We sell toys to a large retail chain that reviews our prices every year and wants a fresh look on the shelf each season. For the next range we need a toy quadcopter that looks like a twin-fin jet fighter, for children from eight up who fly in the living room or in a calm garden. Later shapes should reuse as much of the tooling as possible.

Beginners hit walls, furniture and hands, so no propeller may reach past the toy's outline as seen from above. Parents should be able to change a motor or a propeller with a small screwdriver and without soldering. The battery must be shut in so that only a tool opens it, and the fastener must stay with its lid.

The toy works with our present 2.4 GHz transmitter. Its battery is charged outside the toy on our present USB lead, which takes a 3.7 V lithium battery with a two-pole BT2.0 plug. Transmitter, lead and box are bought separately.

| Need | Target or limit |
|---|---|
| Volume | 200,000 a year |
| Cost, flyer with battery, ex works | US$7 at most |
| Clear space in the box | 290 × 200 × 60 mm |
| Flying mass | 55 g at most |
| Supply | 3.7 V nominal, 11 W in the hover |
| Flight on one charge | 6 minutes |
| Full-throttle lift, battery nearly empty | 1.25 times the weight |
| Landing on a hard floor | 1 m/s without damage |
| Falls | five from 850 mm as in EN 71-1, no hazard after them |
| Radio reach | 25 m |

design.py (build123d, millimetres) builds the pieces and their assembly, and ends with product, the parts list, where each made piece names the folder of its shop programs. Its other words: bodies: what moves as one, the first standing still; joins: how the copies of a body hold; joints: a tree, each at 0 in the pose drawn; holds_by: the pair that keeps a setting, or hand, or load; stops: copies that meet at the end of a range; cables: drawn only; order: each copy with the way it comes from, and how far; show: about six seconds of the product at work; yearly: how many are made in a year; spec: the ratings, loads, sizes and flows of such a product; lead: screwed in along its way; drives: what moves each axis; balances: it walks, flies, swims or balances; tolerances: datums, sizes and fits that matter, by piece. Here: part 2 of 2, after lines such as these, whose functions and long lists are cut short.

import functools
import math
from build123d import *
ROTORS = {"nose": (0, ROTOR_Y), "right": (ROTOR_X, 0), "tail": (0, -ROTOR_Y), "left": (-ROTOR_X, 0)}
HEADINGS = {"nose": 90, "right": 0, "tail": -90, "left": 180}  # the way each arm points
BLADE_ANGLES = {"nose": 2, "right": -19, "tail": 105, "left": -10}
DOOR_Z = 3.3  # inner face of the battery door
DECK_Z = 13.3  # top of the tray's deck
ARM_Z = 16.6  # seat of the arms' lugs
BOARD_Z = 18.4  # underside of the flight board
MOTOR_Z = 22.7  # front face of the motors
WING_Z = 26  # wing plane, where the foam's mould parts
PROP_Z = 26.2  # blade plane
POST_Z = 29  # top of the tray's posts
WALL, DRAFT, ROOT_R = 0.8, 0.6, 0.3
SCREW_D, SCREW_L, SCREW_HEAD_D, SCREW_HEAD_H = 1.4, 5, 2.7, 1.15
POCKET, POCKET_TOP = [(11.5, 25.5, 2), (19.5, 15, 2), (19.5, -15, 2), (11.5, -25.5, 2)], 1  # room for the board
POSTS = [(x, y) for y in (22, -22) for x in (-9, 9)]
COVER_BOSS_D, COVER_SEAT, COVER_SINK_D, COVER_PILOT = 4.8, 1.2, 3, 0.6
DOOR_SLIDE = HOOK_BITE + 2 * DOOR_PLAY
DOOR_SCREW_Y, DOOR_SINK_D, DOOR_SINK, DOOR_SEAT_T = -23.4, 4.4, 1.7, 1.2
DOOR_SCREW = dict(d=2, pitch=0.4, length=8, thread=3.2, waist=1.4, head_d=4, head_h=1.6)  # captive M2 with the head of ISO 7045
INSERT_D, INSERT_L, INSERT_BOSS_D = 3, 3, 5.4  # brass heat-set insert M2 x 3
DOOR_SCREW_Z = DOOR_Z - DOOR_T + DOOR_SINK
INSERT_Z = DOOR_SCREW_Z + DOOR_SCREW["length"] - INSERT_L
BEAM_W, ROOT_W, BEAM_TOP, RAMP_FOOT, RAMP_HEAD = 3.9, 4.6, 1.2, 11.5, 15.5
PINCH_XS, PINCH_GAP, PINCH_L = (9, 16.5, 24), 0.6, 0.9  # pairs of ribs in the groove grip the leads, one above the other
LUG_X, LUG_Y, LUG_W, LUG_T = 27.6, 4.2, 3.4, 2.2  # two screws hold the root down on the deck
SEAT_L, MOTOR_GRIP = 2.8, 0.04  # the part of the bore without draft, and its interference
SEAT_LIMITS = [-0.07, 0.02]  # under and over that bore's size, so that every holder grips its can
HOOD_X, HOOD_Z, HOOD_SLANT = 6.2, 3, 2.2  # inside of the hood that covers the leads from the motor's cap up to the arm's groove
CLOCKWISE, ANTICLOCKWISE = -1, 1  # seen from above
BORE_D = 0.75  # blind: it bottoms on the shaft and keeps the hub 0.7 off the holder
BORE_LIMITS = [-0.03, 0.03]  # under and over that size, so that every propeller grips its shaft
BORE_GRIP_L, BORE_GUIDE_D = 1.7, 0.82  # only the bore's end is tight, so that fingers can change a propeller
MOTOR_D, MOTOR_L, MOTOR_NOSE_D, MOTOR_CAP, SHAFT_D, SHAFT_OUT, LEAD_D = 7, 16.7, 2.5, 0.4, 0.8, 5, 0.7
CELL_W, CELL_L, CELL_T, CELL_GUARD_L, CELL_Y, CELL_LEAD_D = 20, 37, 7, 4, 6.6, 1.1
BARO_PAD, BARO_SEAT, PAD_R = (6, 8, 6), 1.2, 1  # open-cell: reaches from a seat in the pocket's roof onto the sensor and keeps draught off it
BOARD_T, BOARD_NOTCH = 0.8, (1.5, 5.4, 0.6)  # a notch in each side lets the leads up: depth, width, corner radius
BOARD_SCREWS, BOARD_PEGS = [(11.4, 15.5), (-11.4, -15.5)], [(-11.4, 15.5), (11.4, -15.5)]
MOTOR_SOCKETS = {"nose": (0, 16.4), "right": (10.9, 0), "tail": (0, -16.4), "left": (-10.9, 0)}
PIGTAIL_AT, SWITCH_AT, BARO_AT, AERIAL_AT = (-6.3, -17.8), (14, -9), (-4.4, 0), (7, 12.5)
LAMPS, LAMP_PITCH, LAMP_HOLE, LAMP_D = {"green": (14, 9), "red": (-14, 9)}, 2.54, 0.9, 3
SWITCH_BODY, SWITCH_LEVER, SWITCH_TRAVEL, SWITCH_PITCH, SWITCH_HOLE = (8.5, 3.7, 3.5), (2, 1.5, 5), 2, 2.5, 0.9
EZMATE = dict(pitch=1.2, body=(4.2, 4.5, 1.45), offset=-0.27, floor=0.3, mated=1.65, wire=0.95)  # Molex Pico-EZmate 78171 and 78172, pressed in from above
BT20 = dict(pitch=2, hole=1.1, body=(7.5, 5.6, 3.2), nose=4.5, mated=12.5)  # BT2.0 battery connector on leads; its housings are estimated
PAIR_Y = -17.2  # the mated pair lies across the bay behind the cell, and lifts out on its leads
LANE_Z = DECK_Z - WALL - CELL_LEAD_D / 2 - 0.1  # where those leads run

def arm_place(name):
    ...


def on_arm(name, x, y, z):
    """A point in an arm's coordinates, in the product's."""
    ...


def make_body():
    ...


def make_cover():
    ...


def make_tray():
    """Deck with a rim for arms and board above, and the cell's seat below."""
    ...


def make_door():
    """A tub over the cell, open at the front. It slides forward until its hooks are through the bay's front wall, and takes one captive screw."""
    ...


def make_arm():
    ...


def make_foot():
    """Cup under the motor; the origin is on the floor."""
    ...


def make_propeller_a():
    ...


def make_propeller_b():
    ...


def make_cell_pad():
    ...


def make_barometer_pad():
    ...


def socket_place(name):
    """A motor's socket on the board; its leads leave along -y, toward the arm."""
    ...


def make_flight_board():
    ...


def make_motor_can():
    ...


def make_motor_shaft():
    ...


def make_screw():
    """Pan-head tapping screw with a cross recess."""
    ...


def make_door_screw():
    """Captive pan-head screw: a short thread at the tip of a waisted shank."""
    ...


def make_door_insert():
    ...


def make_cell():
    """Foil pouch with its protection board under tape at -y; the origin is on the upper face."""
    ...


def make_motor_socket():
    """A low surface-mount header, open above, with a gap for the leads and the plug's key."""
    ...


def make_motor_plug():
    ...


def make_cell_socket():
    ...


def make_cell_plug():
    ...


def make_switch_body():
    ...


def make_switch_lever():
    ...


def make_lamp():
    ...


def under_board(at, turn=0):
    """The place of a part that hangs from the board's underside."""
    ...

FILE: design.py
def motor_lead(name, side, colour):
    """From the motor's rear cap, up inside the foot's hood, through the ribs of the arm's groove and over the board's edge into its plug."""
    rear, plug_z = MOTOR_Z - MOTOR_L + MOTOR_CAP - ARM_Z, BOARD_Z + BOARD_T + EZMATE["wire"] - ARM_Z
    plug_x = EZMATE["body"][1] / 2 - EZMATE["offset"] - math.dist(ROTORS[name], MOTOR_SOCKETS[name])
    bend, off, riser, level = 3.7 * LEAD_D, side * 0.37, 0.85 - HOOD_X, BEAM_TOP - WALL - LEAD_D - 0.1
    up, down, inward, climb = (0, 1), (0, -1), (-1, 0), (-1, 1.3)
    rise_x = -PINCH_XS[-1] - 1
    way = [(0, off, rear, down), (riser / 2, off, rear + riser / 2, inward), (riser, off, rear, up), (riser + 0.7 * off, 0.7 * off, (rear + level - bend) / 2, up),
           (riser + off, 0, level - bend, up), (riser - bend, 0, level + off, inward), (rise_x, 0, level + off, inward),
           ((rise_x + plug_x) / 2 - 0.25 + 0.55 * off, 0.8 * off, (level + plug_z) / 2 + 0.45 * off, climb), (plug_x, side * EZMATE["pitch"] / 2, plug_z, inward)]
    return {"d": LEAD_D, "finish": f"{colour} plastic", "through": [["frame", on_arm(name, x, y, z), on_arm(name, dx, 0, dz) - on_arm(name, 0, 0, 0)] for x, y, z, (dx, dz) in way]}


def bay_lead(start, lane, end, side, colour):
    """A battery lead that runs on from start along its lane under the deck, and loops down into the pair's end at +x (end = 1) or -x."""
    x, y, high, low = end * BT20["mated"] / 2, PAIR_Y + side * BT20["pitch"] / 2, LANE_Z, DOOR_Z + BT20["body"][2] / 2
    way = [*start, ((x, lane, high), (end, 0, 0)), ((x + end * (high - low) / 2, (lane + y) / 2, (high + low) / 2), (0, (y - lane) / 5, -1)), ((x, y, low), (-end, 0, 0))]
    return {"d": CELL_LEAD_D, "finish": f"{colour} plastic", "through": [["frame", at, heading] for at, heading in way]}


def cell_lead(side, colour):
    """From the cell's protection board across the bay to its plug."""
    x, rear, bend = CELL_W / 2 - 2.5 - side * 0.6, CELL_Y - CELL_L / 2, 4 - side * 0.6
    return bay_lead([((x, rear, LANE_Z - 1.2), (0, -1, 0)), ((x - bend, rear - bend, LANE_Z - 0.5), (-1, 0, 0.15))], rear - bend, -1, side, colour)


def pigtail_lead(side, colour):
    """From its hole in the board, down through the deck and across the bay to the cell's socket."""
    x, y, lane, bend = PIGTAIL_AT[0] + side * BT20["pitch"] / 2, PIGTAIL_AT[1], PIGTAIL_AT[1] - 0.7 + side * 0.6, 3.2 * CELL_LEAD_D
    low = LANE_Z - 0.6
    return bay_lead([((x, y, BOARD_Z), (0, 0, -1)), ((x, (y + lane) / 2, low + bend), (0, lane - y, -6)), ((x + bend, lane, low), (1, 0, 0))], lane, 1, side, colour)


def aerial():
    """A quarter-wave wire that rises from the board and lies aft in the foam's pocket."""
    (x, y), z = AERIAL_AT, BOARD_Z + BOARD_T
    return {"d": 0.6, "finish": "white plastic", "through": [["frame", (x, y, z), (0, 0, 1)], ["frame", (x, y - 4, z + 5), (0, -1, 0)], ["frame", (x, y - 27, z + 5), (0, -1, 0)]]}


if __name__ == "__main__":
    arm, foot, can, shaft, screw, lamp = make_arm(), make_foot(), make_motor_can(), make_motor_shaft(), make_screw(), make_lamp()
    prop_a, prop_b, motor_socket, motor_plug = make_propeller_a(), make_propeller_b(), make_motor_socket(), make_motor_plug()
    on_board, in_bay = Pos(Z=BOARD_Z + BOARD_T), Pos(0, PAIR_Y, DOOR_Z + BT20["body"][2] / 2)
    assembly = Compound(children=[
        Location((0, 0, DECK_Z)) * make_tray(),  # Tray-1
        Location((0, 0, WING_Z)) * make_body(),  # Body-1
        Location((0, 0, POST_Z)) * make_cover(),  # Cover-1
        *[Location((*at, POST_Z + COVER_SEAT), 35 * k) * screw for k, at in enumerate(POSTS)],  # Cover screw
        *[arm_place(name) * arm for name in ROTORS],  # Arm
        *[Location(on_arm(name, -LUG_X, y, LUG_T)) * screw for name in ROTORS for y in (LUG_Y, -LUG_Y)],  # Arm screw
        *[Location((*at, 0), HEADINGS[name]) * foot for name, at in ROTORS.items()],  # Foot
        *[Location((*ROTORS[name], MOTOR_Z)) * can for name in ("nose", "tail")],  # Motor can A
        *[Location((*ROTORS[name], MOTOR_Z)) * shaft for name in ("nose", "tail")],  # Motor shaft A
        *[Location((*ROTORS[name], MOTOR_Z)) * can for name in ("right", "left")],  # Motor can B
        *[Location((*ROTORS[name], MOTOR_Z)) * shaft for name in ("right", "left")],  # Motor shaft B
        *[Location((*ROTORS[name], PROP_Z), BLADE_ANGLES[name]) * prop_a for name in ("nose", "tail")],  # Propeller A
        *[Location((*ROTORS[name], PROP_Z), BLADE_ANGLES[name]) * prop_b for name in ("right", "left")],  # Propeller B
        Location((0, 0, BOARD_Z)) * make_flight_board(),  # Flight board-1
        *[on_board * Location(at) * screw for at in BOARD_SCREWS],  # Board screw
        *[on_board * socket_place(name) * motor_socket for name in ROTORS],  # Motor socket
        *[on_board * socket_place(name) * motor_plug for name in ROTORS],  # Motor plug
        Location((*BARO_AT, WING_Z + POCKET_TOP - BARO_SEAT - BARO_PAD[2])) * make_barometer_pad(),  # Barometer pad-1
        under_board(SWITCH_AT, 90) * make_switch_body(),  # Switch body-1
        under_board(SWITCH_AT, 90) * make_switch_lever(),  # Switch lever-1
        under_board(LAMPS["green"], 90) * lamp,  # Green lamp-1
        under_board(LAMPS["red"], 90) * lamp,  # Red lamp-1
        in_bay * make_cell_socket(),  # Cell socket-1
        in_bay * make_cell_plug(),  # Cell plug-1
        Location((0, CELL_Y, DECK_Z - WALL)) * make_cell(),  # Cell-1
        Location((0, CELL_Y + CELL_GUARD_L / 2, DOOR_Z)) * make_cell_pad(),  # Cell pad-1
        Location((0, 0, DOOR_Z)) * make_door(),  # Door-1
        Location((0, DOOR_SCREW_Y, INSERT_Z), (180, 0, 0)) * make_door_insert(),  # Door insert-1
        Location((0, DOOR_SCREW_Y, DOOR_SCREW_Z), (180, 0, 0)) * make_door_screw(),  # Door screw-1
    ])

MOTOR = "coreless motor 7 x 16.7, shaft 0.8, 3.7 V 4 W, 47000 rpm"
MOTOR_KINDS = {"A": f"{MOTOR}, CW (clockwise seen from the shaft, red lead plus, blue minus)", "B": f"{MOTOR}, CCW (anticlockwise, white lead plus, black minus)"}
SWITCH = "slide switch SPDT, 8.5 x 3.7, 2 mm travel, lever 5, 50 V 0.5 A"
SCREW = {"bought": f"TAPPING {SCREW_D}x{SCREW_L}", "finish": "blackened steel"}
HANDS = {"nose": "A-1", "right": "B-1", "tail": "A-2", "left": "B-2"}
PROPELLERS, CANS, SHAFTS = ({name: f"{piece} {hand}" for name, hand in HANDS.items()} for piece in ("Propeller", "Motor can", "Motor shaft"))
SPIN = {"nose": CLOCKWISE, "right": ANTICLOCKWISE, "tail": CLOCKWISE, "left": ANTICLOCKWISE}
LEAD_COLOURS = {CLOCKWISE: ("red", "blue"), ANTICLOCKWISE: ("white", "black")}
NUMBERED = list(enumerate(ROTORS, 1))
ABOVE, BELOW = [0, 0, 1], [0, 0, -1]


def copies(piece, count=4):
    return [f"{piece}-{k}" for k in range(1, count + 1)]


def rotors_at(**turns):
    return {f"{name} rotor": 360 * SPIN[name] * turns[name] for name in ROTORS}


product = {
    "name": "Jet-shaped toy quadcopter",
    "yearly": 200000,
    "pieces": {
        "Body": {"folder": "body", "material": "foam", "finish": "black plastic"},
        "Cover": {"folder": "cover", "material": "ABS", "finish": "black plastic"},
        "Tray": {"folder": "tray", "material": "PP", "finish": "black plastic"},
        "Door": {"folder": "door", "material": "PP", "finish": "black plastic"},
        "Arm": {"folder": "arm", "material": "PP", "finish": "black plastic"},
        "Foot": {"folder": "foot", "material": "PP", "finish": "black plastic"},
        "Propeller A": {"folder": "propeller_a", "material": "PP", "finish": "black plastic"},
        "Propeller B": {"folder": "propeller_b", "material": "PP", "finish": "black plastic"},
        "Flight board": {"folder": "flight_board", "material": "FR4", "finish": "green plastic"},
        "Cell pad": {"folder": "cell_pad", "material": "foam", "finish": "grey foam"},
        "Barometer pad": {"folder": "barometer_pad", "material": "foam", "finish": "grey foam"},
        **{f"Motor can {hand}": {"bought": motor, "material": "steel, nickel plated", "finish": "nickel", "grams": 2.7} for hand, motor in MOTOR_KINDS.items()},
        **{f"Motor shaft {hand}": {"bought": motor, "material": "stainless steel", "finish": "steel", "grams": 0.08} for hand, motor in MOTOR_KINDS.items()},
        "Motor socket": {"bought": "Molex Pico-EZmate 78171-0002 header, 2 poles, 1.2 pitch, 3 A", "material": "LCP", "finish": "black plastic", "grams": 0.04},
        "Motor plug": {"bought": "Molex Pico-EZmate 78172-0002 plug, 2 poles, 3 A, on the motor's AWG 28 leads", "material": "PA6", "finish": "white plastic", "grams": 0.03},
        "Cell": {"bought": "lithium polymer pouch cell 702035, 3.7 V, 400 mAh, 25 C, with protection board (10 A trip) and thermistor on that board", "material": "foil pouch, lithium polymer",
                 "finish": "silver foil", "grams": 9.5},
        "Cell socket": {"bought": "BT2.0 battery socket, 2 poles, 9 A, 15 A peak, on a pigtail of AWG 24 leads", "material": "PA6", "finish": "white plastic", "grams": 0.18},
        "Cell plug": {"bought": "BT2.0 battery plug, 2 poles, 9 A, 15 A peak, on the cell's leads", "material": "PA6", "finish": "white plastic", "grams": 0.16},
        "Switch body": {"bought": SWITCH, "material": "zinc steel", "finish": "zinc steel", "grams": 0.24},
        "Switch lever": {"bought": SWITCH, "material": "pom", "finish": "black plastic", "grams": 0.04},
        "Green lamp": {"bought": "lamp, 3 mm LED, green, 2 V 20 mA, leads clipped", "material": "epoxy", "finish": "green plastic", "grams": 0.07},
        "Red lamp": {"bought": "lamp, 3 mm LED, red, 2 V 20 mA, leads clipped", "material": "epoxy", "finish": "red plastic", "grams": 0.07},
        "Cover screw": SCREW, "Arm screw": SCREW, "Board screw": SCREW,
        "Door screw": {"bought": "captive pan-head screw M2 x 8, shank waisted to 1.4, cross recess", "material": "steel", "finish": "blackened steel",
                       "threads": [{"male": True, "d": DOOR_SCREW["d"], "pitch": DOOR_SCREW["pitch"], "from": [0, 0, DOOR_SCREW["thread"] - DOOR_SCREW["length"]], "to": [0, 0, -DOOR_SCREW["length"]]}]},
        "Door insert": {"bought": f"INSERT M{DOOR_SCREW['d']}x{INSERT_L}", "finish": "brass"},
    },
    "bodies": {"frame": ["Tray-1"], **{f"{name} rotor": [SHAFTS[name], PROPELLERS[name]] for name in ROTORS}, "switch lever": ["Switch lever-1"]},
    "joins": [
        *[[CANS[name], f"Arm-{k}", "press"] for k, name in NUMBERED],
        *[[f"Foot-{k}", f"Arm-{k}", "snap"] for k, _ in NUMBERED],
        *[[PROPELLERS[name], SHAFTS[name], "press"] for name in ROTORS],
        *[[f"Motor plug-{k}", f"Motor socket-{k}", "press"] for k, _ in NUMBERED],  # pulls out by hand: contact friction and a detent hold it
        *[[part, "Flight board-1", "solder"] for part in (*copies("Motor socket"), "Switch body-1", "Green lamp-1", "Red lamp-1")],
        ["Cell plug-1", "Cell socket-1", "press"],  # pulls out by hand: its sprung pins hold it
        ["Door insert-1", "Tray-1", "press"],  # pressed in hot
        ["Barometer pad-1", "Body-1", "glue"],  # contact cement, which keys into the beads
        ["Cell pad-1", "Cell-1", "glue"],  # self-adhesive; the door presses on it
    ],
    "joints": [
        *[{"name": f"{name} rotor", "type": "hinge", "on": "frame", "moves": f"{name} rotor", "at": [*at, MOTOR_Z], "axis": ABOVE} for name, at in ROTORS.items()],
        {"name": "power", "type": "slide", "on": "frame", "moves": "switch lever", "at": [*SWITCH_AT, DECK_Z], "axis": [0, 1, 0], "range": [0, SWITCH_TRAVEL],
         "holds_by": ["Switch lever-1", "Switch body-1"]},
    ],
    "stops": [{"joint": "power", "at": at, "between": ["Switch lever-1", "Switch body-1"]} for at in (0, SWITCH_TRAVEL)],
    # rated is the propeller's torque at full throttle (30,000 rpm), peak the stall torque, speed that without load
    # Each rotor lifts 18 g at 3.7 V and 16 g at 3.4 V: together 1.7 and 1.5 times the 43 g of the craft with its EPP body and its leads.
    "drives": [{"joint": f"{name} rotor", "by": [CANS[name], SHAFTS[name]], "rated": 0.0007, "peak": 0.002, "speed": 47000 * 6, "brake": False} for name in ROTORS],
    "balances": True,
    "tolerances": {
        "Arm": {"features": [{"at": [0, 0, MOTOR_Z - ARM_Z - SEAT_L / 2], "d": MOTOR_D - MOTOR_GRIP, "size": SEAT_LIMITS}]},
        **{f"Propeller {hand}": {"features": [{"at": [0, 0, MOTOR_Z + SHAFT_OUT - PROP_Z - BORE_GRIP_L / 2], "d": BORE_D, "size": BORE_LIMITS}]} for hand in MOTOR_KINDS},
    },
    # VBAT: 3.7 V from the cell through its protection board (10 A trip), its BT2.0 plug (9 A, 15 A peak) and the pigtail into J1; about 3 A in the hover, 4.4 A at full throttle.
    # VMOT: VBAT behind the 10 milliohm shunt R12. The amplifier U6 gives U1 0.2 V an ampere: a blocked rotor adds 1.7 A or 0.34 V, and 10 A read as 2 V.
    # Nose, right, tail and left motor: 1.1 A each and 2.8 A stalled, from VMOT through J2 to J5 (3 A) and their lead pairs, switched by Q1 to Q4 (5.7 A) to the ground plane.
    # Four stalled motors (1.32 ohm each) draw 8.6 A through the 0.1 ohm of cell, plug and board, and 9.8 A from a full cell.
    # The motors' current doesn't pass the switch. There is no stop button: U1 cuts the gates on command, on that overcurrent and on a lost signal, by firmware that isn't written here
    # VSW: VMOT behind the slide switch SW1, 50 mA, for the regulator and the cell gauge. With it off, the gate resistors hold all four motors off.
    # +3V0: from the regulator U5, 45 mA, for the controller U1 with its two lamps, the radio U2 with its wire aerial, the gyro U3, the barometer U4 and the amplifier U6, all on the board.
    "cables": [
        *[motor_lead(name, side, colour) for name in ROTORS for side, colour in zip((-1, 1), LEAD_COLOURS[SPIN[name]])],
        *[lead(side, colour) for lead in (cell_lead, pigtail_lead) for side, colour in ((-1, "red"), (1, "black"))],
        aerial(),
    ],
    "order": [
        {"put": ["Tray-1"]},
        {"put": ["Door insert-1"], "from": BELOW, "travel": 10},
        *[step for k, name in NUMBERED for step in (
            {"group": f"{name} arm", "steps": [
                {"put": [f"Arm-{k}"]},
                {"put": [CANS[name], SHAFTS[name]], "from": BELOW, "travel": 20},
                {"put": [f"Foot-{k}"], "from": BELOW, "travel": 16}]},
            {"put": [f"@{name} arm"], "from": ABOVE, "travel": 30})],
        {"put": copies("Arm screw", 8), "from": ABOVE, "travel": 20},
        {"group": "electronics", "steps": [
            {"put": ["Flight board-1"]},
            {"put": copies("Motor socket"), "from": ABOVE, "travel": 10},
            {"put": ["Green lamp-1", "Red lamp-1"], "from": BELOW, "travel": 10},
            {"put": ["Switch body-1", "Switch lever-1"], "from": BELOW, "travel": 10}]},
        {"put": ["@electronics"], "from": ABOVE, "travel": 25},
        {"put": copies("Board screw", 2), "from": ABOVE, "travel": 20},
        {"put": copies("Motor plug"), "from": ABOVE, "travel": 15},  # each comes on its motor's leads, laid into the arm's groove before the arm goes in
        {"group": "airframe", "steps": [{"put": ["Body-1"]}, {"put": ["Barometer pad-1"], "from": BELOW, "travel": 20}]},
        {"put": ["@airframe"], "from": ABOVE, "travel": 25},
        {"put": ["Cover-1"], "from": ABOVE, "travel": 25},
        {"put": copies("Cover screw"), "from": ABOVE, "travel": 25},
        {"put": list(PROPELLERS.values()), "from": ABOVE, "travel": 30},
        {"group": "battery", "steps": [{"put": ["Cell-1"]}, {"put": ["Cell pad-1"], "from": BELOW, "travel": 8}]},
        {"put": ["@battery"], "from": BELOW, "travel": 15},
        {"group": "connector", "steps": [{"put": ["Cell socket-1"]}, {"put": ["Cell plug-1"], "from": [-1, 0, 0], "travel": 10}]},  # mated in the hand, outside the bay
        {"put": ["@connector"], "from": BELOW, "travel": 15},  # the socket came through the deck on the board's pigtail, and the plug comes on the cell's leads
        {"put": ["Door-1"], "path": [[0, -DOOR_SLIDE, 0], [0, 0, -14]]},
        {"put": ["Door screw-1"], "from": BELOW, "travel": 10, "lead": DOOR_SCREW["pitch"], "at": [0, DOOR_SCREW_Y, DOOR_SCREW_Z]},  # screwed through the keeper hole and on into the insert
    ],
    "show": [
        {"move": {"power": SWITCH_TRAVEL}, "seconds": 0.5},
        {"light": True, "seconds": 0.4},
        {"move": rotors_at(nose=1, right=1, tail=1, left=1), "seconds": 1, "steady": True},  # arm
        {"move": rotors_at(nose=6, right=6, tail=6, left=6), "seconds": 1.5, "steady": True},  # climb
        {"move": rotors_at(nose=8, right=9, tail=10, left=9), "seconds": 1, "steady": True},  # pitch forward
        {"move": rotors_at(nose=11, right=11, tail=13, left=13), "seconds": 1, "steady": True},  # roll right
        {"move": rotors_at(nose=15, right=13, tail=17, left=15), "seconds": 1, "steady": True},  # yaw left
    ],
    "spec": {"size": [179, 255, 52], "grams": 46, "volts": 3.7, "watts": 11, "run_hours": 0.1},
}
